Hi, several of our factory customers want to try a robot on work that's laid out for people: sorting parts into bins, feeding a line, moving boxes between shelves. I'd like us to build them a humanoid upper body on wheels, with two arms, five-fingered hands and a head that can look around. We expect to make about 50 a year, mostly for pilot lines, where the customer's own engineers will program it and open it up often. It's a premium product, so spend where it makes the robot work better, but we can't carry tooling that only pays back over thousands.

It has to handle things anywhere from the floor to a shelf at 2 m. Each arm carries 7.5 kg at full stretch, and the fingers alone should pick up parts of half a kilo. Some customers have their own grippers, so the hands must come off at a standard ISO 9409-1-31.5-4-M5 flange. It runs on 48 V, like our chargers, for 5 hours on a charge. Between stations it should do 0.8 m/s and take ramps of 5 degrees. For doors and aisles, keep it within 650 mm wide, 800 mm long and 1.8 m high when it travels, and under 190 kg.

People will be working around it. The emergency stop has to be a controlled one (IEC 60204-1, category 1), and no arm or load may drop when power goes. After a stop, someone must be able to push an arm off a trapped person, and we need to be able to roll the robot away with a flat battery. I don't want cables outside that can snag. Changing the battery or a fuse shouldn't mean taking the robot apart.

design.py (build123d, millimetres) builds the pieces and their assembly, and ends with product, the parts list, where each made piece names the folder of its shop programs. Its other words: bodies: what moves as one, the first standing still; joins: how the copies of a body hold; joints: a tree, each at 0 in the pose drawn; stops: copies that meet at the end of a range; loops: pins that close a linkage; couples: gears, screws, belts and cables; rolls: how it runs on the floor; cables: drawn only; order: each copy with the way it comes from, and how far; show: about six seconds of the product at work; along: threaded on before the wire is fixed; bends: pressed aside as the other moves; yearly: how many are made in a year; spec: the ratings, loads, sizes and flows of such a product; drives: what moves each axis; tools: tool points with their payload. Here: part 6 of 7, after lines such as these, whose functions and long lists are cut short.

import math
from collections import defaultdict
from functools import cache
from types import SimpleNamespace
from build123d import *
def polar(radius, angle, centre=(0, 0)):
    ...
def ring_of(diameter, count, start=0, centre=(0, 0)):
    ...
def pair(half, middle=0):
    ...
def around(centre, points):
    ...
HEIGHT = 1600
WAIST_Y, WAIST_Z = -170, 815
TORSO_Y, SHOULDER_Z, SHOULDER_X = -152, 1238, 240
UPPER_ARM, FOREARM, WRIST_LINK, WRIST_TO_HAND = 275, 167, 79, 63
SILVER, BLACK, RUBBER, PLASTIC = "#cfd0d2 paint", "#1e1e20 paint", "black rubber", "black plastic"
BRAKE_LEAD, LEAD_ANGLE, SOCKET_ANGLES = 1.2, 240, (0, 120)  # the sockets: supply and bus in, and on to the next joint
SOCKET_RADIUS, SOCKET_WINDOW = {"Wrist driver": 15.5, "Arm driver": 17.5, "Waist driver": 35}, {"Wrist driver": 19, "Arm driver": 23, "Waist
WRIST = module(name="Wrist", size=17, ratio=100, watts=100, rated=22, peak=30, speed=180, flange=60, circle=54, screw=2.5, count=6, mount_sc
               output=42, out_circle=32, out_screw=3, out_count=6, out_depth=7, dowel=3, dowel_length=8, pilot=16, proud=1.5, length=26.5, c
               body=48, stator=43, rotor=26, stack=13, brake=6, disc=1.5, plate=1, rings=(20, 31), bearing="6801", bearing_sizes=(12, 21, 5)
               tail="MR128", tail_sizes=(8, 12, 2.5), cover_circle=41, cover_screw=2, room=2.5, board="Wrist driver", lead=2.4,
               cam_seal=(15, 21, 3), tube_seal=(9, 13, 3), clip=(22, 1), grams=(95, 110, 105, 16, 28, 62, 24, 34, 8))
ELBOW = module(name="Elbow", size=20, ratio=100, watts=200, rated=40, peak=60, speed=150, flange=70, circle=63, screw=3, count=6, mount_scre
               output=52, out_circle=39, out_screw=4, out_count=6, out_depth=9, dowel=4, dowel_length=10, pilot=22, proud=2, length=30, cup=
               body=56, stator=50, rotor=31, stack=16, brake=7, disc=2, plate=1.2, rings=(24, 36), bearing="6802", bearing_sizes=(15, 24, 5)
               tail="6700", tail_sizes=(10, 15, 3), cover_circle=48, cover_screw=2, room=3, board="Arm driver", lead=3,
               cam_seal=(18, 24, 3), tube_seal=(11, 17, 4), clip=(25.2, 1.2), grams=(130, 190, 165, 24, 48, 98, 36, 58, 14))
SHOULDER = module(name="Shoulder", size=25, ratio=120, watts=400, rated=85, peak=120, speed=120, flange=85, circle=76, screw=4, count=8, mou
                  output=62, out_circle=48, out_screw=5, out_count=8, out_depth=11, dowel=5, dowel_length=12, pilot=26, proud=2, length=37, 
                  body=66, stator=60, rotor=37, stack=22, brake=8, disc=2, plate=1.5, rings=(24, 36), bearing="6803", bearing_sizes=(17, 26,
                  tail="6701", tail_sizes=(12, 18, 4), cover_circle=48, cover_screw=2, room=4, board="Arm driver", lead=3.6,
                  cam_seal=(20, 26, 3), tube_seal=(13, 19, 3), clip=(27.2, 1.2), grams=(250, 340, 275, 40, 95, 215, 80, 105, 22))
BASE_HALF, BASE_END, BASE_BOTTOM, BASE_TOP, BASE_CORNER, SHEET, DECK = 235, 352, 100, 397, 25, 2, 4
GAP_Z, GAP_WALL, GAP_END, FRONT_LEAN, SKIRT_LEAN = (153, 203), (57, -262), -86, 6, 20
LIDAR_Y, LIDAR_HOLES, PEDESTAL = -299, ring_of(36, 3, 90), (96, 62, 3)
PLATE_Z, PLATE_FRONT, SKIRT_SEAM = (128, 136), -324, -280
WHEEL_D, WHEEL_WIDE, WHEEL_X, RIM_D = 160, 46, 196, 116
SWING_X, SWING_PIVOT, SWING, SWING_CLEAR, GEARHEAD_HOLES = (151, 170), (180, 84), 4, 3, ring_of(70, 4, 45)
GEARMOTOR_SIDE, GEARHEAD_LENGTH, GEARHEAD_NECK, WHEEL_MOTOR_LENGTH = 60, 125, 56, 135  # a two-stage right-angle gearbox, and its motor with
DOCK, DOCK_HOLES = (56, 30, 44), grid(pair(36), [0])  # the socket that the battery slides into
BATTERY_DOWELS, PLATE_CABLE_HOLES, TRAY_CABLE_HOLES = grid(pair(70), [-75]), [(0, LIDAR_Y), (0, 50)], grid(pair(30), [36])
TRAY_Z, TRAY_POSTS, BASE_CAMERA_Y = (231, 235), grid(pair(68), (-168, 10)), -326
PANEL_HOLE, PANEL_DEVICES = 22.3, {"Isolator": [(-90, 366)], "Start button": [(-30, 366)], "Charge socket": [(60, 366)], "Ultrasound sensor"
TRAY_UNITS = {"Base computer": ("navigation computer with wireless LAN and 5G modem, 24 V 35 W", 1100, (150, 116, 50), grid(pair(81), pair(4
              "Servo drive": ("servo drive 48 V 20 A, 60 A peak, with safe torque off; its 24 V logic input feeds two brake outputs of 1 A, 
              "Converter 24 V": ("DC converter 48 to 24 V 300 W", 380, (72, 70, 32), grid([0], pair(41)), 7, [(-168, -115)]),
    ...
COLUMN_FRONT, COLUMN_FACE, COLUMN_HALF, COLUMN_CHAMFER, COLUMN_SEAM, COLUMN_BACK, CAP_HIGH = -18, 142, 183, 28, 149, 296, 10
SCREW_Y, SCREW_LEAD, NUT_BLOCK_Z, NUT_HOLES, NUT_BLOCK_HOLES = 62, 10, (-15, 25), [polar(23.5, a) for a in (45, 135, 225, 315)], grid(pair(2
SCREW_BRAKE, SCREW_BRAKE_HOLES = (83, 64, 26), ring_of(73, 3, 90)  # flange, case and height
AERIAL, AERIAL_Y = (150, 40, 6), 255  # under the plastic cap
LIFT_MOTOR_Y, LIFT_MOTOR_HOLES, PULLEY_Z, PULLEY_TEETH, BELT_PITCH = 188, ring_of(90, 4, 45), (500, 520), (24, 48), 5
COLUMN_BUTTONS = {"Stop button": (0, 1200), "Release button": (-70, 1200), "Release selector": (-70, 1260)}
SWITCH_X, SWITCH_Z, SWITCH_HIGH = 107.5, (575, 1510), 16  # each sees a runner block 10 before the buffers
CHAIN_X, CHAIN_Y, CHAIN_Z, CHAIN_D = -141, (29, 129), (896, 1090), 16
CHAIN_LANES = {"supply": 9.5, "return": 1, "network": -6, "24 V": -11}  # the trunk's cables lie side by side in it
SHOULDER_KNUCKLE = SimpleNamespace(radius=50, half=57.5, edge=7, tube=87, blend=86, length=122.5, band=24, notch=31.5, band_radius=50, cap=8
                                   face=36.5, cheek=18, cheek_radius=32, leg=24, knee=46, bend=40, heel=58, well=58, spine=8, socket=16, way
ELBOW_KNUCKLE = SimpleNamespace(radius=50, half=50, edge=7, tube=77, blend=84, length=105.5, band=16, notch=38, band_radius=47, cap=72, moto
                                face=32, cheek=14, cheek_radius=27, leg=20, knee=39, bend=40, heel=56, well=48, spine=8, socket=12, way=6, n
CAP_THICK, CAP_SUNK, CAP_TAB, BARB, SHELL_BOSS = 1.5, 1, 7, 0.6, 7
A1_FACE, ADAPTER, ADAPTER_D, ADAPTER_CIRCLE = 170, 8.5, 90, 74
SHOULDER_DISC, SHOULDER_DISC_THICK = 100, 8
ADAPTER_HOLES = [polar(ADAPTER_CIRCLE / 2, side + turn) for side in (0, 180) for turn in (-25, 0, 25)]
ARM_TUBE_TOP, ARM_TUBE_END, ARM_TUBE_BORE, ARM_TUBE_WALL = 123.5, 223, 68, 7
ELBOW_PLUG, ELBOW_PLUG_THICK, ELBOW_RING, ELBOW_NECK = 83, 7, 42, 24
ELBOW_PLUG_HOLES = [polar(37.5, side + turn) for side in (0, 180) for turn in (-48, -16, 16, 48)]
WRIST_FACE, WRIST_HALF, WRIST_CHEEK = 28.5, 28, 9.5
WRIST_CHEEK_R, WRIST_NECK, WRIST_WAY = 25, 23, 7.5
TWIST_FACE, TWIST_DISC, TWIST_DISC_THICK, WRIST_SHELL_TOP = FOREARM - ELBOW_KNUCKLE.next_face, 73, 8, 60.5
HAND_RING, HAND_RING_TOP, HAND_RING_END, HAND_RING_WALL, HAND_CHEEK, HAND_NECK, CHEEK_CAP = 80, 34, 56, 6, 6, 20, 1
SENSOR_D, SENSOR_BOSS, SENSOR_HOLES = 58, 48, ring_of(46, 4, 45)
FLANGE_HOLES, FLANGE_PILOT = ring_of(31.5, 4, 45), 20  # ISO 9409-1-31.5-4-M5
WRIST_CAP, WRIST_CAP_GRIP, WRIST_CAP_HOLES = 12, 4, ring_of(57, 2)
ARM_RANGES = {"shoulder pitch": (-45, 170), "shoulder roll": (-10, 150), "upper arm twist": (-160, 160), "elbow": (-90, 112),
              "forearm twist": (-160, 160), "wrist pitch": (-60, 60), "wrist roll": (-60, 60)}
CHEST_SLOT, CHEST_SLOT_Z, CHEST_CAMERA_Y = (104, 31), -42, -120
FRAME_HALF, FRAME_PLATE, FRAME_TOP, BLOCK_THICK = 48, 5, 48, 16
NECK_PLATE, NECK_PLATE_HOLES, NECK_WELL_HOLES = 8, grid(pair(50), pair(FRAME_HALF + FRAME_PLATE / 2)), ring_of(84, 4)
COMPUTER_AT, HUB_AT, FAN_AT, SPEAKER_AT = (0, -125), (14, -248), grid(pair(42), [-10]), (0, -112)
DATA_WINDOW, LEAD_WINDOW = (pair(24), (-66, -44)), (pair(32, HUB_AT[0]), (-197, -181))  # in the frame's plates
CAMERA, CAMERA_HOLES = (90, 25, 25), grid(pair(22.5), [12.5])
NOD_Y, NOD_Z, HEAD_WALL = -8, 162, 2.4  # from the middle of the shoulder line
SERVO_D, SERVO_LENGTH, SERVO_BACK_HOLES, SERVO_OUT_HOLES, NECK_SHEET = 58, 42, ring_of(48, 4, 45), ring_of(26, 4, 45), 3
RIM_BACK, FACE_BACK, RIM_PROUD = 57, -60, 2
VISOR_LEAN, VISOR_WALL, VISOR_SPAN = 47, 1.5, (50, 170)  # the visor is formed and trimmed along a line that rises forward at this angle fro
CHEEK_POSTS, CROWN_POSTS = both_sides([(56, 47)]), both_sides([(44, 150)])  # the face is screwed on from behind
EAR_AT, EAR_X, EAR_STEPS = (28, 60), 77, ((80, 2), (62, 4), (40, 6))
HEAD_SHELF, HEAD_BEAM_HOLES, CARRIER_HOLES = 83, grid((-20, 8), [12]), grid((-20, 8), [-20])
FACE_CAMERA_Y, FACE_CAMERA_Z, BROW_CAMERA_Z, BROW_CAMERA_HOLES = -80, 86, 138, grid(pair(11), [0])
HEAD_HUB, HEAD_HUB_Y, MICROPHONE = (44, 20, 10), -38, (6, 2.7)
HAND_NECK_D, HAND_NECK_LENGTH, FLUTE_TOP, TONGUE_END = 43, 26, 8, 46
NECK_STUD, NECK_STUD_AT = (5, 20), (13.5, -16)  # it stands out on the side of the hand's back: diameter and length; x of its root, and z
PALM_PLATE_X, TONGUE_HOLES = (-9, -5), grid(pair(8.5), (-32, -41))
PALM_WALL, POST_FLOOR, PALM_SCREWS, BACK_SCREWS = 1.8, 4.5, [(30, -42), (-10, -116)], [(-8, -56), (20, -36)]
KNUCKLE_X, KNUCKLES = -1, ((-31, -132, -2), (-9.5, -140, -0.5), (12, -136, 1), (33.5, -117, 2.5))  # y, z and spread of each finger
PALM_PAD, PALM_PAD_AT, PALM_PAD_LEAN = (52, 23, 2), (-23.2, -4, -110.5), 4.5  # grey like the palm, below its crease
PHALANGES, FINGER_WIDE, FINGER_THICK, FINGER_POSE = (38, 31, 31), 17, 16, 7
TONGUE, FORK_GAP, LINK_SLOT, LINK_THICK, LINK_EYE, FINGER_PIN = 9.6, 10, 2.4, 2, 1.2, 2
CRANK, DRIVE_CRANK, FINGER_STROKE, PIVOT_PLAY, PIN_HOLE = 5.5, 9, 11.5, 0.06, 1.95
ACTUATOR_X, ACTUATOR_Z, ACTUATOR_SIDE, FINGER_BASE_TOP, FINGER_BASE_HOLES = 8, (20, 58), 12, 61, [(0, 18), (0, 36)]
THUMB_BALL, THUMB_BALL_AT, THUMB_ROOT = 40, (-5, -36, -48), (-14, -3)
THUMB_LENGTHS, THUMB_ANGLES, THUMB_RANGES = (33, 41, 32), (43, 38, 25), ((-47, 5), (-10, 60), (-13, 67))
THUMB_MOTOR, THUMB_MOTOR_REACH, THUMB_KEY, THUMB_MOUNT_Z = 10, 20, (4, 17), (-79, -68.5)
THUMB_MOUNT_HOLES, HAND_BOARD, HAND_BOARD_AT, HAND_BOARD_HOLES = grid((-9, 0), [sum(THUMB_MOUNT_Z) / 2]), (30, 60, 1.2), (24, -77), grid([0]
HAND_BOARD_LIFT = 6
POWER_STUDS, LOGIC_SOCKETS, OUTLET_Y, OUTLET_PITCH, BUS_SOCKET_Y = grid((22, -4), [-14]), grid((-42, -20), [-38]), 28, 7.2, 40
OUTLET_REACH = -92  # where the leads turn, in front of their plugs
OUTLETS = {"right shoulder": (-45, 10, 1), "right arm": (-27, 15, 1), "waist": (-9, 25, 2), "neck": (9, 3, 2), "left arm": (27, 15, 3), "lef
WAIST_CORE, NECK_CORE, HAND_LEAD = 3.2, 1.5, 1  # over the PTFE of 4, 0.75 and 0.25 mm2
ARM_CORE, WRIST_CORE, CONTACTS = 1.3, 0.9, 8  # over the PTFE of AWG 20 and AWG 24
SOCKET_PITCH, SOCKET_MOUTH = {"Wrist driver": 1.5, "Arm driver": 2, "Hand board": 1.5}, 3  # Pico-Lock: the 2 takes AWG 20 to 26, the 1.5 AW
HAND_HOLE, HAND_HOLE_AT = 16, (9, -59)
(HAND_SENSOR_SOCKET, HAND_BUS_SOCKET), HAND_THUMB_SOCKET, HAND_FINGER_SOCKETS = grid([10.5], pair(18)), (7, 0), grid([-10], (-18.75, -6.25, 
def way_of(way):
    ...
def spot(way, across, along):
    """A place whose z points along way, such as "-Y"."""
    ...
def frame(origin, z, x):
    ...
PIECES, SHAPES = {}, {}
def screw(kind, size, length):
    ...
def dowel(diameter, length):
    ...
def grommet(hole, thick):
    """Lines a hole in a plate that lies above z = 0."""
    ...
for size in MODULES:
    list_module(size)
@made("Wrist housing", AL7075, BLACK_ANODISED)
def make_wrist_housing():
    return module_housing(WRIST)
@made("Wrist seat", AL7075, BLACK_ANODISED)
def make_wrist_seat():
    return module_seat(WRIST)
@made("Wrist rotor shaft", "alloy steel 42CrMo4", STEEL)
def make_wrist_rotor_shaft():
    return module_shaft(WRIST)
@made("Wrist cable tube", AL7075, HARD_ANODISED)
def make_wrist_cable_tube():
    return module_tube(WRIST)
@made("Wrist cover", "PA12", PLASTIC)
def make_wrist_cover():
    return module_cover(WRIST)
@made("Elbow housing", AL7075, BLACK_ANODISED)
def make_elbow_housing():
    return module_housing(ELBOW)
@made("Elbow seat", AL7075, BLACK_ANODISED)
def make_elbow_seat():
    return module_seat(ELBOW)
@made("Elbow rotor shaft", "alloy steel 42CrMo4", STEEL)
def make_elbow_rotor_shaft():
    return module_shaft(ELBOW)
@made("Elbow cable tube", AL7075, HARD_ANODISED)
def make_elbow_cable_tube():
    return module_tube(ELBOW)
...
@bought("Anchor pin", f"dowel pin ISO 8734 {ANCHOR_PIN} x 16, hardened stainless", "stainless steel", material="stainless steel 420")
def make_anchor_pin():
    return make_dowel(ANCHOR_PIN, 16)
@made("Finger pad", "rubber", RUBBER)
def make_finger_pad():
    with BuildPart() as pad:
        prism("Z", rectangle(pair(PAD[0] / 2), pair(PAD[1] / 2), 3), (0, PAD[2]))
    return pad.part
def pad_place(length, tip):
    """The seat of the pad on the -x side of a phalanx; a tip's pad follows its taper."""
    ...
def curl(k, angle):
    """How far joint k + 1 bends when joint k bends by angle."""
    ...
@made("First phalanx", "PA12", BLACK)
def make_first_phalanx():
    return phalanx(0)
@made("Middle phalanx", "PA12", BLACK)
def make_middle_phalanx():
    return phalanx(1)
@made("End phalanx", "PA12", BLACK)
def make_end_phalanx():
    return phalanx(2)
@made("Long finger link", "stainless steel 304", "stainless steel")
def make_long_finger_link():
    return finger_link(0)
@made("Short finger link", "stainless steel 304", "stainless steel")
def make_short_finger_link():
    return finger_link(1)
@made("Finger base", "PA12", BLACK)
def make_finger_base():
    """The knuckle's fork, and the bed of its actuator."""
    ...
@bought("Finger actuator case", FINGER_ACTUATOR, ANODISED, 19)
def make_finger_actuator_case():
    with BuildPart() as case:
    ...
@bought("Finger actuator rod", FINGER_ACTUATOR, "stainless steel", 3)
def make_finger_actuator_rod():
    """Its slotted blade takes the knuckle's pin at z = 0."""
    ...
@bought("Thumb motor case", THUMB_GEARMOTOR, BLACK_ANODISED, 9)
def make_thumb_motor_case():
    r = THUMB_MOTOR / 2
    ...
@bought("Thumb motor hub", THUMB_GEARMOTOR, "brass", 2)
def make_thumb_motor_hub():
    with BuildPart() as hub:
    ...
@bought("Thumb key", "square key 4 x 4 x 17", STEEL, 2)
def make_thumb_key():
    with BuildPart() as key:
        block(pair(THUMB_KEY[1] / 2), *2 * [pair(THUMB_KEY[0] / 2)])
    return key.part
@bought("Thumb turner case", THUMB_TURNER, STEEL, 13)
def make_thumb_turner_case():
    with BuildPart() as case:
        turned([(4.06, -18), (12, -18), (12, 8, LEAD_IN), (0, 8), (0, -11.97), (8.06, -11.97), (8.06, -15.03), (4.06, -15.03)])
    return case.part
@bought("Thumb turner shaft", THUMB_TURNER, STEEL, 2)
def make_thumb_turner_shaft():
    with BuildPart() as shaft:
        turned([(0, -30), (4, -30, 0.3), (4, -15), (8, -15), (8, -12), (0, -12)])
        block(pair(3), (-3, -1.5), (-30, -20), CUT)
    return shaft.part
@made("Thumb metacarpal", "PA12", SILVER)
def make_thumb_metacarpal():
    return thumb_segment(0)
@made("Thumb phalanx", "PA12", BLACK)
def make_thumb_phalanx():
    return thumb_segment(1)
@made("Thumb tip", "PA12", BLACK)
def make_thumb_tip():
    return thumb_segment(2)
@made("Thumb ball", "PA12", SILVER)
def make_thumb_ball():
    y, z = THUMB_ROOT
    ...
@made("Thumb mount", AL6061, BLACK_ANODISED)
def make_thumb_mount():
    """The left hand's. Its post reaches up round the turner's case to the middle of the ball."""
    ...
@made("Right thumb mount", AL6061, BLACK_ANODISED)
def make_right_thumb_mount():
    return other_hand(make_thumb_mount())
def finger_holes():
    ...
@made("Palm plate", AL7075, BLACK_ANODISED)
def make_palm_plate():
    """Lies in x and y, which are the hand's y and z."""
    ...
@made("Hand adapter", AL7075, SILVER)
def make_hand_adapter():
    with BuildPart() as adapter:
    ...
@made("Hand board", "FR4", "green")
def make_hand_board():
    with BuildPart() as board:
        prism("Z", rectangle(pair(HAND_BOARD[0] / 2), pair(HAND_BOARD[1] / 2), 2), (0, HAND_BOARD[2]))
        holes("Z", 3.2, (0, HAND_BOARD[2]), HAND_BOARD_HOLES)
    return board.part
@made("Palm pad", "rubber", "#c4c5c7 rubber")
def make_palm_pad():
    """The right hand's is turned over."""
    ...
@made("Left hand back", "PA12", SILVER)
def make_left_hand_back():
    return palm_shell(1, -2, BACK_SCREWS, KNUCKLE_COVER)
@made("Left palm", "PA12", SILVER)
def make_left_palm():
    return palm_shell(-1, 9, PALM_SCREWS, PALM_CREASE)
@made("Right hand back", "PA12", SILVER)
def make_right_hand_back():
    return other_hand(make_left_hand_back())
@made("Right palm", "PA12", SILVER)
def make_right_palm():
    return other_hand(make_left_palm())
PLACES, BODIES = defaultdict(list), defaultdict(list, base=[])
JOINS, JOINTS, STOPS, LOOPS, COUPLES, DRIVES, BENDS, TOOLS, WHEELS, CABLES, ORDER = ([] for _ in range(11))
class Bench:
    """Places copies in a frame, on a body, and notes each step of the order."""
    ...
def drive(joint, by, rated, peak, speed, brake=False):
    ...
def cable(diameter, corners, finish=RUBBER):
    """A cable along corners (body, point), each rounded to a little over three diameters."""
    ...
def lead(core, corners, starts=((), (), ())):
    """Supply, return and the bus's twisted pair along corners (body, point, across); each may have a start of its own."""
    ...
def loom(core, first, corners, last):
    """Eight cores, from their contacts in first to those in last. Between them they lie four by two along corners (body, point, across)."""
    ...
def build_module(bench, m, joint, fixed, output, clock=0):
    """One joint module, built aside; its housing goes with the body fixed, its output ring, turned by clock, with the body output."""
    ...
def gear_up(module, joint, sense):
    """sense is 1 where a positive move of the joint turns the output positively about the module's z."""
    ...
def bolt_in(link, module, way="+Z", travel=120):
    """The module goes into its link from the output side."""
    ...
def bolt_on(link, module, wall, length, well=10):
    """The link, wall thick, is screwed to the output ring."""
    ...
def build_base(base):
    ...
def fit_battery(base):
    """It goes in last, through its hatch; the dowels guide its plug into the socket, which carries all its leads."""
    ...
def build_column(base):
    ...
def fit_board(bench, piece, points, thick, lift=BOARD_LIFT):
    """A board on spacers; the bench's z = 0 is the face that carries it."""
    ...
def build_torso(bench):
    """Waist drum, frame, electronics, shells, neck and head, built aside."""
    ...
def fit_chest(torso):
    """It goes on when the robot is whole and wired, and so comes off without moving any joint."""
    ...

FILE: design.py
def build_head(torso, yaw):
    neck = torso.on(Pos(0, 0, FRAME_TOP + NECK_PLATE + SERVO_LENGTH), "neck")
    head = torso.on(Pos(0, NOD_Y, NOD_Z), "head")
    stand = neck.aside("neck stand")
    stand.put(grommet(13, NECK_SHEET), "+Z", 10, snap=stand.put("Neck bracket"))
    neck.mount(stand, "+Z", 30)
    neck.screws("ISO7380", 3, 8, "+Z", NECK_SHEET, SERVO_OUT_HOLES)
    nod = head.unit((("Neck servo case", "neck"), ("Neck servo output", "head")), "+X", 30, frame((-SERVO_LENGTH / 2, 0, 0), "+X", "+Y"))
    head.on(body="neck").screws("ISO7380", 3, 8, "-X", -SERVO_LENGTH / 2 - NECK_SHEET, SERVO_BACK_HOLES)
    head.put("Head frame", "+X", 30)
    head.screws("ISO7380", 3, 8, "+X", SERVO_LENGTH / 2 + NECK_SHEET, SERVO_OUT_HOLES)
    torso.put("Neck collar", "+Z", 200)
    torso.screws("ISO4762", 4, 12, "+Z", FRAME_TOP + NECK_PLATE + 6, NECK_WELL_HOLES[::2])

    shell = head.put("Head shell", "+Z", 130)
    head.screws("ISO7380", 4, 10, "+Z", HEAD_SHELF + 6, HEAD_BEAM_HOLES)
    eyes = head.aside("head cameras")
    carrier = eyes.put("Camera carrier")
    eyes.put("Head hub", "+Z", 30, Pos(0, HEAD_HUB_Y, FACE_CAMERA_Z), glue=carrier)
    eyes.put("Depth camera", "-Y", 40, Pos(0, FACE_CAMERA_Y, FACE_CAMERA_Z))
    eyes.screws("ISO7380", 3, 6, "-Z", HEAD_SHELF, around((0, FACE_CAMERA_Y), CAMERA_HOLES))
    brow = eyes.on(frame((0, FACE_CAMERA_Y + CAMERA[1], BROW_CAMERA_Z), "-Y", "+X"))
    brow.put("Brow camera", "+Z", 30)
    brow.screws("ISO4762", 2, 8, "-Z", -4, BROW_CAMERA_HOLES)
    head.mount(eyes, "-Y", 110)
    head.screws("ISO7380", 4, 6, "+Z", FACE_CAMERA_Z, CARRIER_HOLES)
    face = head.aside("face")
    rim = face.put("Face rim")
    for light, way in (("Chin light", (0, 3, 1)), ("Left temple light", (-3, 1, -1)), ("Right temple light", (3, 1, -1))):
        face.put(light, way, 25, glue=rim)
    face.on(Rot(VISOR_LEAN, 0, 0)).put("Visor", "+Z", 130, glue=rim)
    head.mount(face, "-Y", 180)
    head.screws("TAPPING", 2.9, 13, "+Y", RIM_BACK + 3, CHEEK_POSTS + CROWN_POSTS, 40)
    for name, way, side in (("left ear", "+X", 1), ("right ear", "-X", -1)):
        ear = head.on(spot(way, EAR_AT, side * EAR_X)).aside(name)
        disc = ear.put("Ear disc", glue=shell)
        ear.put("Microphone", "-Z", 10, Pos(0, 0, -3), glue=disc)
        head.mount(ear, way, 20)

    neck.joint("neck yaw", "torso", "neck", "+Z", range=(-80, 80))
    head.joint("neck pitch", "neck", "head", "+X", range=(-24, 30))
    drive("neck yaw", yaw, 2.5, 5, 120)
    drive("neck pitch", nod, 2.5, 5, 120)


def shoulder_frame(side):
    """The right shoulder is the left one turned half round; from the elbow down the two arms are alike."""
    return Pos(side * SHOULDER_X, TORSO_Y, SHOULDER_Z) * Rot(0, 0, 90 - 90 * side)


def build_knuckle(link, k, pieces, driver, joint, child, heads=-1):
    """Bracket, next module, shells and caps; link lies at the knuckle's centre with its cheek toward +x, and heads is the side of the shells' screws."""
    bracket, cap, *shells = pieces
    holder = link.put(bracket, ("+X", "-Z"), (10, 100))
    bolt_on(link, driver, k.cheek, {4: 20, 5: 25}[k.motor.out_screw])
    module = build_module(link.on(frame((0, k.offset, -k.next_face), "-Z", "+X")), k.next, joint, link.body, child)
    bolt_in(link, module)
    halves, aside, head_side = [], "-Y" if k.offset else "+Y", "+X" if heads > 0 else "-X"
    for piece, way, turn in zip(shells[::-heads], ("+X", "-X"), (0, 180)):
        halves.append(link.put(piece, (way, aside), (k.half - 3, 150), Rot(0, 0, 0 if k.offset else turn)))
        link.put(cap, way, 20, Rot(0, 0, turn) * frame((k.half - CAP_SUNK, 0, 0), "+X", "+Z"), snap=halves[-1])
    link.several(screw("TAPPING", 2.2, 13), (head_side, aside), (k.half + 10, 150), [spot(head_side, p, 4 * heads) for p in shell_screws(k)])
    JOINS.extend([half, holder, "clamp"] for half in halves)
    return module


def build_arm(bench, side, hand, first, torso):
    """From the shoulder pitch module first outward."""
    joints = [f"{hand} {name}" for name in ARM_RANGES]
    links = ["torso", *(f"{hand} {name}" for name in ("shoulder", "shoulder yoke", "upper arm", "forearm", "wrist yoke", "wrist", "hand"))]
    shoulder = Bench(shoulder_frame(side), links[1], bench.steps)
    elbow = Bench(Pos(side * SHOULDER_X, TORSO_Y - ELBOW_KNUCKLE.offset, SHOULDER_Z - UPPER_ARM), links[3], bench.steps)
    wrist = Bench(Pos(side * SHOULDER_X, TORSO_Y, SHOULDER_Z - UPPER_ARM - FOREARM), links[5], bench.steps)
    roll = wrist.on(Pos(0, 0, -WRIST_LINK), links[7])

    Bench(first.frame, links[1], bench.steps).put("Shoulder adapter", "+Z", 30)
    bolt_on(shoulder, first, ADAPTER, 16)
    shoulder.put("Shoulder ring", "+X", 30)
    shoulder.screws("ISO4762", 5, 10, "+X", A1_FACE + ADAPTER + SHOULDER_DISC_THICK - 5 - SHOULDER_X, ADAPTER_HOLES)
    second = build_module(shoulder.on(frame((0, -SHOULDER_KNUCKLE.face, 0), "-Y", "-X")), SHOULDER, joints[1], links[1], links[2], 90)
    bolt_in(shoulder, second)
    yoke = shoulder.on(Rot(0, 0, -90), links[2])
    third = build_knuckle(yoke, SHOULDER_KNUCKLE, ("Shoulder bracket", "Shoulder cap", "Front shoulder shell", "Rear shoulder shell"), second, joints[2], links[3], -side)

    Bench(third.frame, links[3], bench.steps).put("Upper arm tube", "+Z", 30)
    bolt_on(elbow, third, ARM_TUBE_WALL, 16, 100)
    elbow.put("Elbow ring", "-Z", 30)
    elbow.screws("ISO10642", 3, 12, "-Z", UPPER_ARM - ARM_TUBE_END, around((0, ELBOW_KNUCKLE.offset), ELBOW_PLUG_HOLES))
    elbow.put("Elbow guard", "+X", 50)
    for place in guard_screws(ELBOW_RING + 2):
        elbow.on(place).screws("ISO4762", 2, 6, "+Z", 0, [(0, 0)])
    fourth = build_module(elbow.on(frame((ELBOW_KNUCKLE.face, 0, 0), "+X", "+Z")), ELBOW, joints[3], links[3], links[4], 180)
    bolt_in(elbow, fourth, ("+Z", "+Y"), (62, 150))
    fifth = build_knuckle(elbow.on(body=links[4]), ELBOW_KNUCKLE, ("Forearm bracket", "Elbow cap", "Left forearm shell", "Right forearm shell"), fourth, joints[4], links[5])

    wrist.put("Wrist bracket", "-Z", 30)
    bolt_on(wrist, fifth, TWIST_DISC_THICK, 12)
    middle = wrist.on(body=links[6]).aside(f"{hand} wrist")
    middle.put("Wrist body")
    sixth = build_module(middle.on(frame((WRIST_FACE, 0, 0), "+X", "-Z")), WRIST, joints[5], links[6], links[5], 180)
    seventh = build_module(middle.on(frame((0, -WRIST_FACE, -WRIST_LINK), "-Y", "+Z")), WRIST, joints[6], links[6], links[7], 180)
    bolt_in(middle, sixth)
    bolt_in(middle, seventh)
    cap = middle.on(frame((0, WRIST_HALF, -WRIST_LINK), "+Y", "+X"))
    cap.put("Wrist cap", "+Z", 20)
    cap.screws("ISO4762", 2, 8, "+Z", WRIST_CAP_GRIP, WRIST_CAP_HOLES)
    wrist.mount(middle, "-X", 72)
    bolt_on(wrist, sixth, WRIST_CHEEK, 16)
    wrist.put("Wrist shell", "-X", 50, Rot(0, 0, 180), snap=wrist.put("Wrist shell", "+X", 50))

    mount = roll.aside(f"{hand} hand bracket")
    bracket = mount.put("Hand bracket")
    mount.put("Force sensor", "-Z", 30)
    mount.screws("ISO10642", 4, 12, "+Z", -HAND_RING_TOP, SENSOR_HOLES)
    roll.mount(mount, "-Y", 80)
    bolt_on(roll, seventh, HAND_CHEEK, 12)
    roll.put("Cheek cap", "-Y", 20, Pos(0, -WRIST_FACE - HAND_CHEEK) * Rot(90, 0, 0), glue=bracket)  # on double-sided tape, so that it peels off the screws

    modules = (first, second, third, fourth, fifth, sixth, seventh)
    axes = ((-1, 0, 0), (0, -side, 0), (0, 0, side), (-1, 0, 0), (0, 0, side), (-1, 0, 0), (0, -side, 0))
    for k, (module, axis, span) in enumerate(zip(modules, axes, ARM_RANGES.values())):
        JOINTS.append({"name": joints[k], "type": "hinge", "on": links[k], "moves": links[k + 1], "at": module.at(0, 0, 0), "axis": axis, "range": span})
        gear_up(module, joints[k], round(Vector(axis).dot(Vector(module.toward("+Z")))) * (1 if module.body == links[k] else -1))
    wire_arm(torso, hand, side, shoulder, yoke, elbow, wrist, roll, modules)
    return roll.on(Pos(0, 0, -WRIST_TO_HAND))

def build_finger(knuckle, name):
    """Built aside from the tip inward; knuckle is the bench at the first joint."""
    bodies = [knuckle.body, *(f"{name} {part}" for part in ("first", "middle", "end"))]
    finger = knuckle.aside(name)
    angles = [FINGER_POSE, curl(0, FINGER_POSE), curl(1, curl(0, FINGER_POSE))]
    bones, hubs = [], [finger]
    for k in range(3):
        bones.append(hubs[k].on(Rot(0, angles[k], 0), bodies[k + 1]))
        hubs.append(bones[k].on(Pos(0, 0, -PHALANGES[k])))

    def pin(bench, at, length, holder):
        bench.put("Anchor pin" if at == HELD_PIN else knurled_pin(length), "+Y", 25, spot("+Y", at, -length / 2), press=holder)

    def pad(k, holder):
        bones[k].on(pad_place(PHALANGES[k], k == 2)).put("Finger pad", "+Z", 10, glue=holder)

    holder = bones[2].put("End phalanx")
    pad(2, holder)
    for k, (link, parent) in ((1, ("Short finger link", "Middle phalanx")), (0, ("Long finger link", "First phalanx"))):
        start, end = (Vector(b.at(p[0], 0, p[1])) for b, p in ((hubs[k], HELD_PIN), (bones[k + 1], LED_PIN)))
        body = f"{name} link {k + 1}"
        rodding = Bench(Location(Plane(start, x_dir=end - start, z_dir=finger.toward("+Y"))), body, finger.steps)
        rodding.put(link, "-X", 20, Pos(0, 0, -LINK_THICK / 2))
        pin(bones[k + 1], LED_PIN, 8, holder)
        holder, = rodding.step([bones[k].place(parent)], "-X", 60)
        pad(k, holder)
        pin(hubs[k + 1], (0, 0), 16, holder)
        if k == 0:
            pin(hubs[1], HELD_PIN, 16, holder)
        rodding.joint(body, bodies[k], body, "+Z")
        LOOPS.append({"between": [body, bodies[k + 2]], "at": list(end), "axis": finger.toward("+Y")})
    height = polar(DRIVE_CRANK, 45 - FINGER_POSE)
    push = finger.step([finger.place("Finger actuator case"), finger.place("Finger actuator rod", Pos(0, 0, height[1]), f"{name} rod")], "+Z", 30)
    pin(bones[0], DRIVE_PIN, 8, holder)
    base = finger.put("Finger base", (-8, 0, 1), 30, glue=push[0])
    for at in ((0, 0), HELD_PIN):
        pin(finger, at, 16, base)

    for k, part in enumerate(("knuckle", "middle joint", "end joint")):
        hubs[k].joint(f"{name} {part}", bodies[k], bodies[k + 1], "+Y")
    travel = (round(height[1] - DRIVE_PIN[1], 2), round(height[1] - DRIVE_PIN[1] + FINGER_STROKE, 2))
    finger.joint(name, bodies[0], f"{name} rod", "-Z", (ACTUATOR_X, 0, ACTUATOR_Z[0]), "slide", range=travel)
    STOPS.extend({"joint": name, "at": end, "between": push} for end in travel)
    LOOPS.append({"type": "slot", "between": [f"{name} rod", bodies[1]], "at": finger.at(height[0], 0, height[1]), "axis": finger.toward("+Y"), "along": finger.toward("+X")})
    drive(name, push, 100, 200, 13)  # it closes in a second; through the links its peak gives 8 to 10 N at the tip and 20 to 30 N at the middle pad
    return finger


def build_thumb(hand, side, name):
    x, y, z = THUMB_BALL_AT
    bodies = [f"{name} {part}" for part in ("ball", "metacarpal", "phalanx", "tip")]
    thumb = hand.on(Pos(side * x, y, z), bodies[0]).aside(name)
    holder = thumb.put("Thumb ball")
    turner = thumb.unit((("Thumb turner case", bodies[0]), ("Thumb turner shaft", hand.body)), "-Z", 40)
    JOINS.append([turner[0], holder, "glue"])
    thumb.joint(f"{name} opposition", hand.body, bodies[0], (0, 0, -side), range=(0, 90))
    drive(f"{name} opposition", turner, 0.5, 1, 90)
    hub, before = thumb.on(Pos(0, *THUMB_ROOT)), 0
    for k, (piece, part) in enumerate(zip(("Thumb metacarpal", "Thumb phalanx", "Thumb tip"), ("root", "middle joint", "end joint"))):
        bone = hub.on(Rot(before - THUMB_ANGLES[k], 0, 0), bodies[k + 1])
        motor = bone.step([bone.place("Thumb motor case"), hub.place("Thumb motor hub")], "-Z", 30)
        hub.put("Thumb key", "+X", 30, press=motor[1], glue=holder)
        holder = bone.put(piece, "-Z", 30, glue=motor[0])
        if k:
            bone.on(Rot(0, 0, -90) * pad_place(THUMB_LENGTHS[k], k == 2)).put("Finger pad", "+Z", 10, glue=holder)
        hub.joint(f"{name} {part}", bodies[k], bodies[k + 1], "+X", range=THUMB_RANGES[k])
        drive(f"{name} {part}", motor, 0.5, 1, 90)
        hub, before = bone.on(Pos(0, 0, -THUMB_LENGTHS[k])), THUMB_ANGLES[k]
    return thumb


def build_hand(flange, side, name):
    out, inward = ("+X", "-X")[::side]
    turn = Rot(0, 0, 90 - 90 * side)
    neck = flange.on(turn).aside(f"{name} hand neck")
    adapter = neck.put("Hand adapter")
    neck.put(dowel(*NECK_STUD), "+X", 20, spot("+X", (0, NECK_STUD_AT[1]), NECK_STUD_AT[0]), press=adapter)
    flange.mount(neck, "-Z", 20)
    flange.screws("ISO4762", 5, 16, "-Z", -FLUTE_TOP, FLANGE_HOLES, 45)
    hand = flange.aside(f"{name} palm")
    palm_face, back_face = (side * x for x in PALM_PLATE_X)
    plate = hand.put("Palm plate", place=frame((min(palm_face, back_face), 0, 0), "+X", "+Y"))
    hand.put(grommet(HAND_HOLE, PALM_PLATE_X[1] - PALM_PLATE_X[0]), "+X", 10, spot("+X", HAND_HOLE_AT, min(palm_face, back_face)), snap=plate)
    hand.put("Thumb mount" if side > 0 else "Right thumb mount", "-Y", 60)
    hand.screws("ISO4762", 2.5, 8, out, back_face, THUMB_MOUNT_HOLES)
    for (y, z, spread), finger in zip(KNUCKLES, ("index", "middle", "ring", "little")):
        hand.mount(build_finger(hand.on(Pos(side * KNUCKLE_X, y, z) * Rot(spread, 0, 0) * turn), f"{name} {finger} finger"), out, 40)
    hand.screws("TAPPING", 2.2, 9.5, inward, palm_face, finger_holes())
    hand.mount(build_thumb(hand, side, f"{name} thumb"), "+Z", 40)
    hand.screws("ISO4026", 3, 4, "-Y", THUMB_BALL_AT[1] - 5.5, [(side * THUMB_BALL_AT[0], sum(THUMB_MOUNT_Z) / 2)])  # on the flat of the turner's shaft
    seat_of_board = Location(Plane((palm_face, *HAND_BOARD_AT), x_dir=(0, -1, 0), z_dir=way_of(inward)))
    fit_board(hand.on(seat_of_board), "Hand board", HAND_BOARD_HOLES, HAND_BOARD[2], HAND_BOARD_LIFT)
    flange.mount(hand, inward, 60)
    flange.screws("ISO7380", 3, 12, inward, palm_face, TONGUE_HOLES)
    for piece, way, face, points in (("hand back", out, back_face + POST_FLOOR * side, BACK_SCREWS), ("palm", inward, palm_face - POST_FLOOR * side, PALM_SCREWS)):
        shell = flange.put(f"{name.title()} {piece}", way, 40)
        flange.screws("ISO4762", 2.5, 8, way, face, points)
    x, y, z = PALM_PAD_AT
    bed = Pos(side * x, y, z) * Rot(0, -side * PALM_PAD_LEAN, 0) * Pos(PALM_PAD[2] * (side < 0)) * frame((0, 0, 0), "-X", "+Y")
    flange.put("Palm pad", inward, 20, bed, glue=shell)
    wire_hand(flange, side, name)
    TOOLS.append({"on": plate, "at": flange.at(-side * 25, 0, -110), "payload_kg": 7.5})


def arch(first, last, top):
    """Corners from one terminal up, across and down to another."""
    return [first, (*first[:2], top), (*last[:2], top), last]


def terminal(unit, x=0, y=0, copy=0):
    *_, case, ears, fins, places = TRAY_UNITS[unit]
    return places[copy][0] + x, places[copy][1] + y, TRAY_Z[1] + case[2]


def wire(bench, table):
    for diameter, corners in table.values():
        cable(diameter, bench.path(*corners))


def wire_base(base):
    rear = {name: [(x, BASE_END - 30, z) for x, z in places] for name, places in PANEL_DEVICES.items()}
    drives = lambda x, y, copy: terminal("Servo drive", x, y, copy)
    fuse, earth = lambda k: terminal("Fuse block", 30 * k - 45, 0), lambda x: terminal("Fuse block", x, -28)
    dock = lambda x, z, y=-7: [(x, DOCK_Y + y, PLATE_Z[1] + DOCK[2]), (x, DOCK_Y + y, z)]
    to_tray = lambda start, lane, end: [start, (start[0], 190, start[2]), (lane, 160, start[2]), (lane, 10, start[2]), (*end[:2], start[2]), end]
    down_column = lambda x, lane, z, end: [(x, 250, 450), (lane, 190, 450), (lane, 190, z), (lane, 10, z), (*end[:2], z), end]
    button = lambda name: [(COLUMN_BUTTONS[name][0], y, COLUMN_BUTTONS[name][1]) for y in (COLUMN_BACK - 30, 250)]
    to_chain = lambda start, z, x: [start, (*start[:2], z), (CHAIN_X + x - 30, -30, z), (CHAIN_X + x - 30, 70, z), (CHAIN_X + x + 6, CHAIN_Y[1], z), (CHAIN_X + x, CHAIN_Y[1], CHAIN_Z[1] + 8)]
    wire(base, {
        "battery to first contactor": (10, [*dock(8, 298), (8, 16, 298), (112, -30, 298), (112, -62, 280), (112, -92, 280)]),
        "battery's return": (10, [*dock(-6, 340), (-6, -190, 340), (*earth(-45)[:2], 340), earth(-45)]),
        "first to second contactor": (10, arch(terminal("Contactor", -10, 0), terminal("Contactor", 10, 0, 1), 324)),
        "second contactor to fuse block": (10, arch(terminal("Contactor", 10, -15, 1), terminal("Fuse block", 48, 28), 324)),
        "second contactor to precharge relay": (3, arch(terminal("Contactor", -12, -8, 1), terminal("Precharge relay", 8, 8), 312)),
        "precharge relay to resistor": (3, arch(terminal("Precharge relay", 8, -8), terminal("Precharge resistor", -18), 276)),
        "precharge resistor to second contactor": (3, arch(terminal("Precharge resistor", 18), terminal("Contactor", -4, -18, 1), 302)),
        "battery to key switch": (5, [*dock(-20, 356), (-20, 200, 356), (-90, 270, 366), rear["Isolator"][0]]),
        "charging socket to battery": (6, [*dock(21, 360), (21, 200, 360), (60, 270, 366), rear["Charge socket"][0]]),
        "key switch to 24 V converter": (4, to_tray((-85, BASE_END - 30, 371), -36, terminal("Converter 24 V", 0, 20))),
        "24 V to 12 V converter": (4, arch(terminal("Converter 24 V"), terminal("Converter 12 V"), 280)),
        "12 V to computer's ports": (4, arch(terminal("Converter 12 V", 0, -20), terminal("Base computer", -21, 48), 300)),
        "24 V to computer": (4, arch(terminal("Converter 24 V", 0, -20), terminal("Base computer", -48, 40), 300)),
        "24 V to safety relay": (3, arch(terminal("Converter 24 V", 20, 10), terminal("Safety relay", -10, 10), 318)),
        **{f"24 V to drive {k + 1}": (3, arch(terminal("Converter 24 V", 8 * k - 12, 30), drives(-10, -8, k), 288 + 3 * k)) for k in range(3)},
        "key switch to release supply": (4, to_tray((-95, BASE_END - 30, 371), -17, terminal("Release supply", 0, 24))),
        "release supply to fuse block": (4, arch(terminal("Release supply", 0, -26), terminal("Fuse block", 36, 28), 352)),
        "release supply's enable": (3, arch(terminal("Safety relay", -10, 0), terminal("Release supply", 12, 0), 328)),
        "release selector": (3, [*((x - 5, y + 8 * k, z) for k, (x, y, z) in enumerate(button("Release selector"))), (-75, 258, 450),
                                 *down_column(-75, -32, 388, terminal("Safety relay", 5, 18))[1:]]),
        "start button": (3, to_tray(rear["Start button"][0], -28, terminal("Safety relay", -10, 26))),
        "stop button": (4, button("Stop button") + down_column(0, -2, 378, terminal("Safety relay", 0, 26))),
        "release button": (3, button("Release button") + down_column(COLUMN_BUTTONS["Release button"][0], -10, 374, terminal("Safety relay", -5, 18))),
        "aerial to computer": (4, [(-30, 250, HEIGHT - 3 - AERIAL[2]), *down_column(-30, -24, 384, terminal("Base computer", 69, 40))]),
        "aerial to radio stop": (3, [(16, 250, HEIGHT - 3 - AERIAL[2]), *down_column(16, 6, 384, terminal("Safety relay", 10, 26))]),
        **{f"coil of contactor {k + 1}": (3, arch(terminal("Safety relay", 10, 14 - 6 * k), terminal("Contactor", -12, 16 - 4 * k, k), 316 + 18 * k)) for k in range(2)},
        "coil of precharge relay": (3, arch(terminal("Safety relay", -10, -26), terminal("Precharge relay", -8, 8), 316)),
        **{f"supply of drive {k + 1}": (4, arch(fuse(k + 1), drives(-30, -18, k), 350 - 6 * k)) for k in range(3)},
        **{f"return of drive {k + 1}": (4, arch(earth(15 * k), drives(-38, -18, k), 362 - 3 * k)) for k in range(3)},
        "bus, stop, torque off and brake release to drives": (4, arch(terminal("Safety relay", -10, -10), drives(10, -18, 1), 324)),
        **{f"bus to drive {k + 1}": (4, arch(drives(36 * (k - 1), 0, 1), drives(36 * (1 - k), 0, k), 282)) for k in (0, 2)},
        "bus from computer": (4, arch(terminal("Base computer", 48, 40), terminal("Safety relay", 0, -24), 320)),
        "brake resistor": (4, arch(drives(38, -18, 2), terminal("Brake resistor", 8, 30), 356)),
        "inertial unit": (3, arch(terminal("Inertial unit"), terminal("Base computer", 37, 50), 298)),
        "lidar": (4, [(0, LIDAR_Y, GAP_Z[0] + PEDESTAL[2]), (0, LIDAR_Y, 141), (4, -215, 141), (4, -215, 264), (-37, -215, 264)]),
        "base camera": (4, [(10, BASE_CAMERA_Y + CAMERA[1], 218), (12, -215, 218), (12, -215, 272), (-37, -228, 272)]),
        **{f"ultrasound sensor {k + 1}": (3, [(x, y, z), (x, 290, z), (x * 1.1, 180, 308), (x * 1.1, -170, 308), (-112 + 21 * k, -190, 308), terminal("Base computer", 21 * k, 48)])
           for k, (x, y, z) in enumerate(rear["Ultrasound sensor"])},
        "lift motor": (8, [drives(20, 18, 1), (20, -8, 348), (34, 170, 348), (70, LIFT_MOTOR_Y + 18, 348), (70, LIFT_MOTOR_Y, 620), (39, LIFT_MOTOR_Y, 620)]),
        "screw brake": (4, [(0, SCREW_Y + SCREW_BRAKE[1] / 2, 1572), (0, 200, 1572), (28, 250, 1572), *down_column(28, 14, 372, drives(10, 6, 1))]),
        "lower limit switch": (3, [(SWITCH_X, 46.5, SWITCH_Z[0] - 15), (SWITCH_X, 46.5, 312), (38, -8, 312), drives(38, 18, 1)]),
        "upper limit switch": (3, [(SWITCH_X + 4, 46.5, SWITCH_Z[1]), (124, 46.5, SWITCH_Z[1]), (124, 46.5, 318), (29, -14, 318), drives(29, 12, 1)]),
        "trunk's supply": (8, to_chain(fuse(0), 330, CHAIN_LANES["supply"])),
        "trunk's return": (8, to_chain(earth(-28), 378, CHAIN_LANES["return"])),
        "trunk's 24 V": (4, to_chain(terminal("Converter 24 V", -20, 20), 340, CHAIN_LANES["24 V"])),
        "trunk's network": (5, to_chain(terminal("Base computer", 59, 20), 358, CHAIN_LANES["network"])),
    })
    for side, name, copy in ((1, "left", 2), (-1, "right", 0)):
        end, grip = drives(-side * 20, 18, copy), TRAY_CABLE_HOLES[side > 0]
        plug = side * (SWING_X[0] - GEARHEAD_LENGTH - 7)
        cable(8, base.path((plug, GEARHEAD_NECK + WHEEL_MOTOR_LENGTH - 32, WHEEL_D / 2), (plug, 130, WHEEL_D / 2), body=f"{name} swing arm")
              + base.path((side * 6, 56, WHEEL_D / 2), (side * 6, 50, 160), (*grip, 210), (*grip, 308), (*end[:2], 308), end))
    # The drag chain, with the trunk's four cables inside it, is drawn as one cable of its thickness
    CABLES.append({"d": CHAIN_D, "finish": PLASTIC, "through": [[body, [CHAIN_X, y, z], way] for body, y, z, way in (
        ("base", CHAIN_Y[1], CHAIN_Z[1] + 8, [0, 0, 1]), ("carriage", CHAIN_Y[0], CHAIN_Z[0] + 8, [0, 0, -1]))]})


def off_board(socket, y):
    """From a socket of the power board straight forward to y, in the torso."""
    return [(HUB_AT[0] + socket[0], depth, HUB_AT[1] + socket[1]) for depth in (-FRAME_HALF - FRAME_PLATE - BOARD_LIFT - POWER_BOARD[2], y)]


def from_outlet(torso, name, core=None):
    """Where a lead starts: on the two poles of an outlet, and on its bus socket. With core, three cores share each pole's solder cup."""
    x = OUTLETS[name][0]
    supply, back, bus = (x + OUTLET_PITCH / 2, OUTLET_Y), (x - OUTLET_PITCH / 2, OUTLET_Y), (x, BUS_SOCKET_Y)
    sockets = [*ring_of(1.2 * core, 3, 90, supply), *ring_of(1.2 * core, 3, 90, back), *ring_of(2.5, 2, 0, bus)] if core else (supply, back, bus)
    return [torso.path(*off_board(socket, OUTLET_REACH)) for socket in sockets]


def through_plate(torso, name, y):
    """From over an outlet through the front plate's window, and back to y."""
    return torso.row("+X", *((HUB_AT[0] + 0.55 * OUTLETS[name][0], depth, sum(LEAD_WINDOW[1]) / 2) for depth in (OUTLET_REACH, y)))


def at_socket(module, which, behind):
    """From a driver's inlet (0) or outlet (1) to just behind the cover."""
    m, angle = module.m, SOCKET_ANGLES[which]
    socket = polar(SOCKET_RADIUS[m.board], angle)
    return module.row((*polar(1, angle + 90), 0), (*socket, m.z_board), (*socket, m.z_end - behind))


def contacts(module, which, behind=None):
    """Each core's way from a driver's inlet (0) or outlet (1): to just behind the cover, or else straight out through the cover's window."""
    m, angle = module.m, SOCKET_ANGLES[which]
    radius, level = SOCKET_RADIUS[m.board], m.z_board - 1
    way = ((radius, m.z_board), (radius, m.z_end - behind)) if behind else ((radius + SOCKET_MOUTH, level), (radius + SOCKET_MOUTH + 3, level))
    return [module.path(*((*polar((k - (CONTACTS - 1) / 2) * SOCKET_PITCH[m.board], angle - 90, polar(r, angle)), z) for r, z in way)) for k in range(CONTACTS)]


def wire_torso(torso, pitch):
    carriage, head = Bench(Pos(0, WAIST_Y, WAIST_Z), "carriage", []), torso.on(Pos(0, NOD_Y, NOD_Z), "head")
    computer = lambda x, y=-80, rise=55: (x, y, COMPUTER_AT[1] + rise)
    window = sum(DATA_WINDOW[1]) / 2 + 1
    to_computer = lambda x, y: [(x, y, window), computer(x, y)]
    in_chain = lambda lane: [(CHAIN_X + CHAIN_LANES[lane], CHAIN_Y[0] - WAIST_Y, CHAIN_Z[0] + rise - WAIST_Z) for rise in (8, -12)]
    through_axle = lambda x, y, z, up: [(x, 45 - WAIST_Y, z), (x, y, z), (up, y, z)]
    for d, lane, axle, onward in (
            (8, "supply", (-114.5, -3, 4, -44.5), [(-44.5, -62, -356), (-44.5, -78, -318), (-20, -92, -298), (36, -98, -298), *off_board(POWER_STUDS[0], -98)[::-1]]),
            (8, "return", (-114.5, -3, -4, -35.5), [(-35.5, -72, -362), (-35.5, -84, -300), *off_board(POWER_STUDS[1], -98)[::-1]]),
            (4, "24 V", (-121.5, -13, -3, -37.5), [(-42, -76, -380), (-50, -80, -345), (-50, -84, -318), (-48, -100, -300), *off_board(LOGIC_SOCKETS[0], -100)[::-1]]),
            (5, "network", (-121.5, -13, 3, -44.5), [(-44.5, -31, -260), (-19, -31, window), *to_computer(-19, -76)])):
        cable(d, carriage.path(*in_chain(lane), *through_axle(*axle)) + torso.path(*onward))
    lead(WAIST_CORE, through_plate(torso, "waist", 17) + torso.row("+X", (9, 17, -300)) + torso.row("+Y", (-34, 17, -345)) + at_socket(pitch, 0, 6.5)[::-1], from_outlet(torso, "waist"))
    lead(NECK_CORE, through_plate(torso, "neck", -16) + torso.row("+X", (-9, -8, -90)) + torso.row("+Y", (-8.5, 0, 0), (-8.5, 0, FRAME_TOP + NECK_PLATE)), from_outlet(torso, "neck"))
    wire(torso, {
        "24 V and three buses to computer": (5, [*off_board(LOGIC_SOCKETS[1], -108), (-46, -108, -250), computer(-46, -108, -55)]),
        "chest camera": (4, [(28, CHEST_CAMERA_Y + CAMERA[1], CHEST_SLOT_Z), (28, -80, CHEST_SLOT_Z), computer(28)]),
        "loudspeaker": (3, [(0, 66, SPEAKER_AT[1] + 18), (0, 66, window - 6), (0, -66, window - 6), computer(0, -66)]),
        **{f"fan {k + 1}": (3, [(x, 60, -40), (x, 60, window), *to_computer(x, -60)]) for k, x in enumerate(pair(14))},
    })
    cable(3, torso.path((8, 0, FRAME_TOP + NECK_PLATE), (8, 0, 42), (19, -3.5, 30), (19, -3.5, 12), (0, -3.5, 12), (0, -3.5, 80))
          + torso.path((0, -3.5, NOD_Z - SERVO_D / 2 + 0.4), body="neck"))  # from the turning servo's second socket to the nodding one
    cameras, hub_back, hub_top = FACE_CAMERA_Y + CAMERA[1], HEAD_HUB_Y + HEAD_HUB[1] / 2, FACE_CAMERA_Z + HEAD_HUB[2]
    for x, z, end in ((-2, FACE_CAMERA_Z + CAMERA[2] / 2, cameras), (2, hub_top - 4, hub_back)):  # USB to the face camera and to the head hub
        cable(3.5, torso.path(*to_computer(3 * x, -86)[::-1], (x, 1.5, window)) + torso.path((x, 1.5, 116), (x, 30, 126), body="neck") + head.path((x, 34, z), (x, end, z)))
    wire(head, {
        "brow camera": (3, [(6, -34, hub_top), (6, -34, BROW_CAMERA_Z), (0, cameras, BROW_CAMERA_Z)]),
        **{f"microphone {side}": (1.5, [(side * x, y, z) for x, y, z in ((EAR_X - 3, *EAR_AT), (50, *EAR_AT), (40, -15, 70), (36, -15, hub_top - 3), (16, -15, hub_top - 3), (16, hub_back, hub_top - 3))])
           for side in (1, -1)},
    })
    feed = [(HEAD_HUB[0] / 2, -32, hub_top - 2), (48, -32, hub_top - 2), (56, -60, 66), (62.3, -77.3, 63)]
    links = [[(side * x, y, z) for x, y, z in ((61.4, -77.4, 59.5), (47, -70, 57), (44, -71, 40), (45.5, -79.5, 34))] for side in (1, -1)]  # round the cheek posts
    for corners in (feed, *links):  # the light band's two leads; its data core isn't drawn
        for apart, finish in zip(pair(HAND_LEAD / 2), ("red rubber", RUBBER)):
            cable(HAND_LEAD, head.path(*((x + apart * 0.7, y, z + apart * 0.8) for x, y, z in corners)), finish)


def wire_module(module):
    """The motor's three leads (0.25, 0.5, 1 or 2.5 mm2) and the brake's pair end on the driver board."""
    m = module.m
    phases = polar((m.lead_circle - m.lead_hole + m.lead) / 2, LEAD_ANGLE)
    cable(m.lead, module.path((*phases, m.z_stator - m.stack), (*phases, m.z_back)), "red rubber")
    brake, inward = (polar(r, LEAD_ANGLE) for r in (m.stator / 2 - 0.8, m.lead_radius + 1.5))
    cable(BRAKE_LEAD, module.path((*brake, m.z_brake - m.brake), (*brake, m.z_stator - 2), (*inward, m.z_stator - m.stack + 1), (*inward, m.z_back)), "blue rubber")


def on_hand_board(side, socket, lift):
    """The mouth of a socket, lift above the board's outer face; the right hand's board is turned end for end."""
    return side * (PALM_PLATE_X[0] - HAND_BOARD_LIFT - HAND_BOARD[2] - lift), HAND_BOARD_AT[0] - socket[0] - 3, HAND_BOARD_AT[1] + side * socket[1]


def wire_arm(torso, name, side, shoulder, yoke, elbow, wrist, roll, modules):
    """The power board feeds the first two drivers; from the second on, a daisy chain: a lead runs from each driver's outlet through that joint's tube, or round the sixth's housing, to the next inlet, and unplugs at both ends.
    It is threaded with a contact crimped on each core, and then gets its plugs' housings."""
    forearm, middle, hand = elbow.on(body=modules[4].body), wrist.on(body=modules[5].body), roll.on(Pos(0, 0, -WRIST_TO_HAND))
    offset = ELBOW_KNUCKLE.offset
    axis = lambda k, which, behind: modules[k].row((*polar(1, SOCKET_ANGLES[which] - 90), 0), (0, 0, modules[k].m.z_end - behind))
    inlet = side * SOCKET_RADIUS[SHOULDER.board]
    loom(ARM_CORE, from_outlet(torso, f"{name} shoulder", ARM_CORE), through_plate(torso, f"{name} shoulder", inlet) + torso.row("+X", (side * 40, inlet, -110))
         + torso.row("+Z", (side * 60, inlet, -40)), contacts(modules[0], 0, 14))
    loom(ARM_CORE, from_outlet(torso, f"{name} arm", ARM_CORE), through_plate(torso, f"{name} arm", 0) + torso.row("+X", (side * 26, 0, -90)) + torso.row("+Y", (side * 26, 0, 0))
         + shoulder.row("+Z", (-73, 0, 0), (-62, 6, 0), (-50, 13, 0), (-36, 13, 0), (-36, 46, 0), (-31.5, 49.8, 0)), contacts(modules[1], 0))
    loom(ARM_CORE, contacts(modules[1], 1, 1.6), axis(1, 1, 1.6) + yoke.row("+Y", (46, 0, 0), (46, 0, -56.5), (26, 0, -56.5)), contacts(modules[2], 0, 7.6))
    loom(ARM_CORE, contacts(modules[2], 1, 2), axis(2, 1, 2) + elbow.row("+Y", (0, offset, 122), (-8.5, 0, 80), (-8.5, 0, 31), (-39, 0, 31)), contacts(modules[3], 0))
    loom(WRIST_CORE, contacts(modules[3], 1, 1.6), axis(3, 1, 1.6) + forearm.row("+Y", (39, 0, 0), (39, 0, -22), (39, offset, -40), (39, offset, -53.6), (24, offset, -53.6)), contacts(modules[4], 0))
    loom(WRIST_CORE, contacts(modules[4], 1, 1.1), axis(4, 1, 1.1) + wrist.row("+Y", (0, 0, 40), (32, 0, 40), (32, 0, 0)) + axis(5, 0, 1.1), contacts(modules[5], 0, 1.1))
    round_housing = [(*polar(r, angle), WRIST.z_board - 1) for r, angle in ((29, 120), (29, 80), (29, 45))]
    loom(WRIST_CORE, contacts(modules[5], 1), modules[5].row("+Z", *round_housing) + middle.row("+Z", (-33.5, WRIST_WAY, -28)) + middle.row("+Y", (-WRIST_WAY, WRIST_WAY, -28))
         + middle.row("+X", (-WRIST_WAY, WRIST_WAY, -52), (-WRIST_WAY, 29, -52), (-2, 33.7, -53)), contacts(modules[6], 0))
    (x, y, z), sensor = (on_hand_board(side, socket, 1.2) for socket in (HAND_BUS_SOCKET, HAND_SENSOR_SOCKET))
    plug = [hand.path((x, y, z + rise), (x, y - 3, z + rise)) for k in range(CONTACTS) for rise in [side * (k - (CONTACTS - 1) / 2) * SOCKET_PITCH["Hand board"]]]
    down = hand.row("+Z", (x, 3.5, z)) if side > 0 else hand.row("+Y", (x + 2, 5, -59), (x + 2, 3, -84)) + hand.row("+X", (x, 1, z))
    loom(WRIST_CORE, contacts(modules[6], 1, 1.1), axis(6, 1, 1.1) + roll.row("+X", (0, -31.5, 0), (0, -31.5, -37), (0, -1.5, -37))
         + hand.row("+X", (0, -1.5, -44)) + hand.row("+Z", (side * 3, 5, -58)) + down, plug)
    to_sensor = [(side * -20, 6, -63.5), (side * -19, 2, sensor[2] + 3)] if side > 0 else [(sensor[0], 6, -63.5)]
    cable(2, hand.path((0, 7, 18), (0, 2.4, 10), (0, 2.4, -46), (side * 4, 6, -63.5), *to_sensor, sensor))  # force sensor
    for module in modules:
        wire_module(module)

def wire_hand(hand, side, name):
    """Each small motor has a red and a black lead; its RS-485 pair isn't drawn"""
    lane = side * (KNUCKLE_X + ACTUATOR_X)
    leads = tuple(zip(pair(HAND_LEAD / 2), ("red rubber", RUBBER)))
    for k, ((y, z, spread), socket) in enumerate(zip(KNUCKLES, HAND_FINGER_SOCKETS[::side])):
        under, mouth_y, mouth_z = on_hand_board(side, socket, -HAND_BOARD[2] - 1)
        for apart, finish in leads:
            top, turn = (polar(rise, 90 + spread, (y + apart, z)) for rise in (ACTUATOR_Z[1], ACTUATOR_Z[1] + 12))
            hole = polar(4.5, 40 * k - 70 + 16 * apart, HAND_HOLE_AT)
            cable(HAND_LEAD, hand.path((lane, *top), (lane, *turn), (lane, *hole), (under, *hole), (under, mouth_y - 8, mouth_z + apart), (under, mouth_y, mouth_z + apart)), finish)
    x, y, z = THUMB_BALL_AT
    mouth = on_hand_board(side, HAND_THUMB_SOCKET, 1.4)
    cable(2, hand.path((side * x, y, z + 8), (side * x, y + 5, z + 12), body=f"{name} thumb ball")
          + hand.path((side * x, y + 18.5, z + 12), (side * -13, -15.5, -39), (side * -20, -8, -66), (side * -19.5, -2, mouth[2]), mouth))
    hub = hand.on(Pos(side * x, y, z))
    for apart, finish in leads:
        cable(HAND_LEAD, hub.path((apart, -6, 2.7), body=f"{name} thumb ball") + hub.path((apart, -13, 2.4), body=f"{name} thumb metacarpal"), finish)
    hub, before = hub.on(Pos(0, *THUMB_ROOT)), 0
    for k, (part, after) in enumerate((("metacarpal", "phalanx"), ("phalanx", "tip"))):
        bone = hub.on(Rot(before - THUMB_ANGLES[k], 0, 0), f"{name} thumb {part}")
        for apart, finish in leads:
            cable(HAND_LEAD, bone.path((apart, 3, -THUMB_MOTOR_REACH)) + bone.path((apart, 3, 4 - THUMB_LENGTHS[k]), body=f"{name} thumb {after}"), finish)
        hub, before = bone.on(Pos(0, 0, -THUMB_LENGTHS[k])), THUMB_ANGLES[k]


floor = Bench(Location(), "base", ORDER)
build_base(floor)
build_column(floor)
wire_base(floor)
trunk, shoulders = build_torso(floor)
for side, hand, first in zip((1, -1), ("left", "right"), shoulders):
    build_hand(build_arm(floor, side, hand, first, trunk), side, hand)
fit_chest(Bench(trunk.frame, trunk.body, ORDER))
fit_battery(floor)


def arms(**angles):
    return {f"{hand} {name.replace('_', ' ')}": angle for hand in ("left", "right") for name, angle in angles.items()}


SHOW = [
    {"move": {"roll": 400, "neck yaw": 25, **arms(shoulder_pitch=25, shoulder_roll=14, elbow=70, forearm_twist=-30)}, "seconds": 1.3},
    {"move": {"lift": -100, "waist pitch": 28, "neck yaw": 0, "neck pitch": 18,
              **arms(shoulder_pitch=62, shoulder_roll=18, upper_arm_twist=-12, elbow=42, forearm_twist=0, wrist_pitch=12, wrist_roll=14, thumb_root=-20)}, "seconds": 1.3},
    {"move": arms(shoulder_roll=3, wrist_roll=-8, thumb_opposition=55, thumb_middle_joint=20, thumb_end_joint=25, index_finger=5, middle_finger=5, ring_finger=5, little_finger=5), "seconds": 0.8},
    {"move": {"lift": 420, "waist pitch": 0, "neck pitch": -8, **arms(shoulder_pitch=30, upper_arm_twist=0, elbow=78, wrist_pitch=-16)}, "seconds": 1.6},
    {"move": {"roll": 0, "neck yaw": -45, "neck pitch": 0}, "seconds": 1.2},
]


def copies(piece):
    shape = SHAPES[piece]()
    return [place * shape for place in PLACES[piece]]


if __name__ == "__main__":
    assembly = Compound(children=[
        *copies("Base plate"),  # Base plate
        *copies("Grommet 30x8"),  # Grommet 30x8
        *copies("Castor plate"),  # Castor plate
        *copies("Castor fork"),  # Castor fork
        *copies("Castor wheel"),  # Castor wheel
        *copies("Button screw M8x12"),  # Button screw M8x12
        *copies("Base girder"),  # Base girder
        *copies("Cap screw M8x20"),  # Cap screw M8x20
        *copies("Pin 6x16"),  # Pin 6x16
        *copies("Pivot block"),  # Pivot block
        *copies("Cap screw M8x50"),  # Cap screw M8x50
        *copies("Pin 8x18"),  # Pin 8x18
        *copies("Battery socket"),  # Battery socket
        *copies("Cap screw M6x14"),  # Cap screw M6x14
        *copies("Battery strap"),  # Battery strap
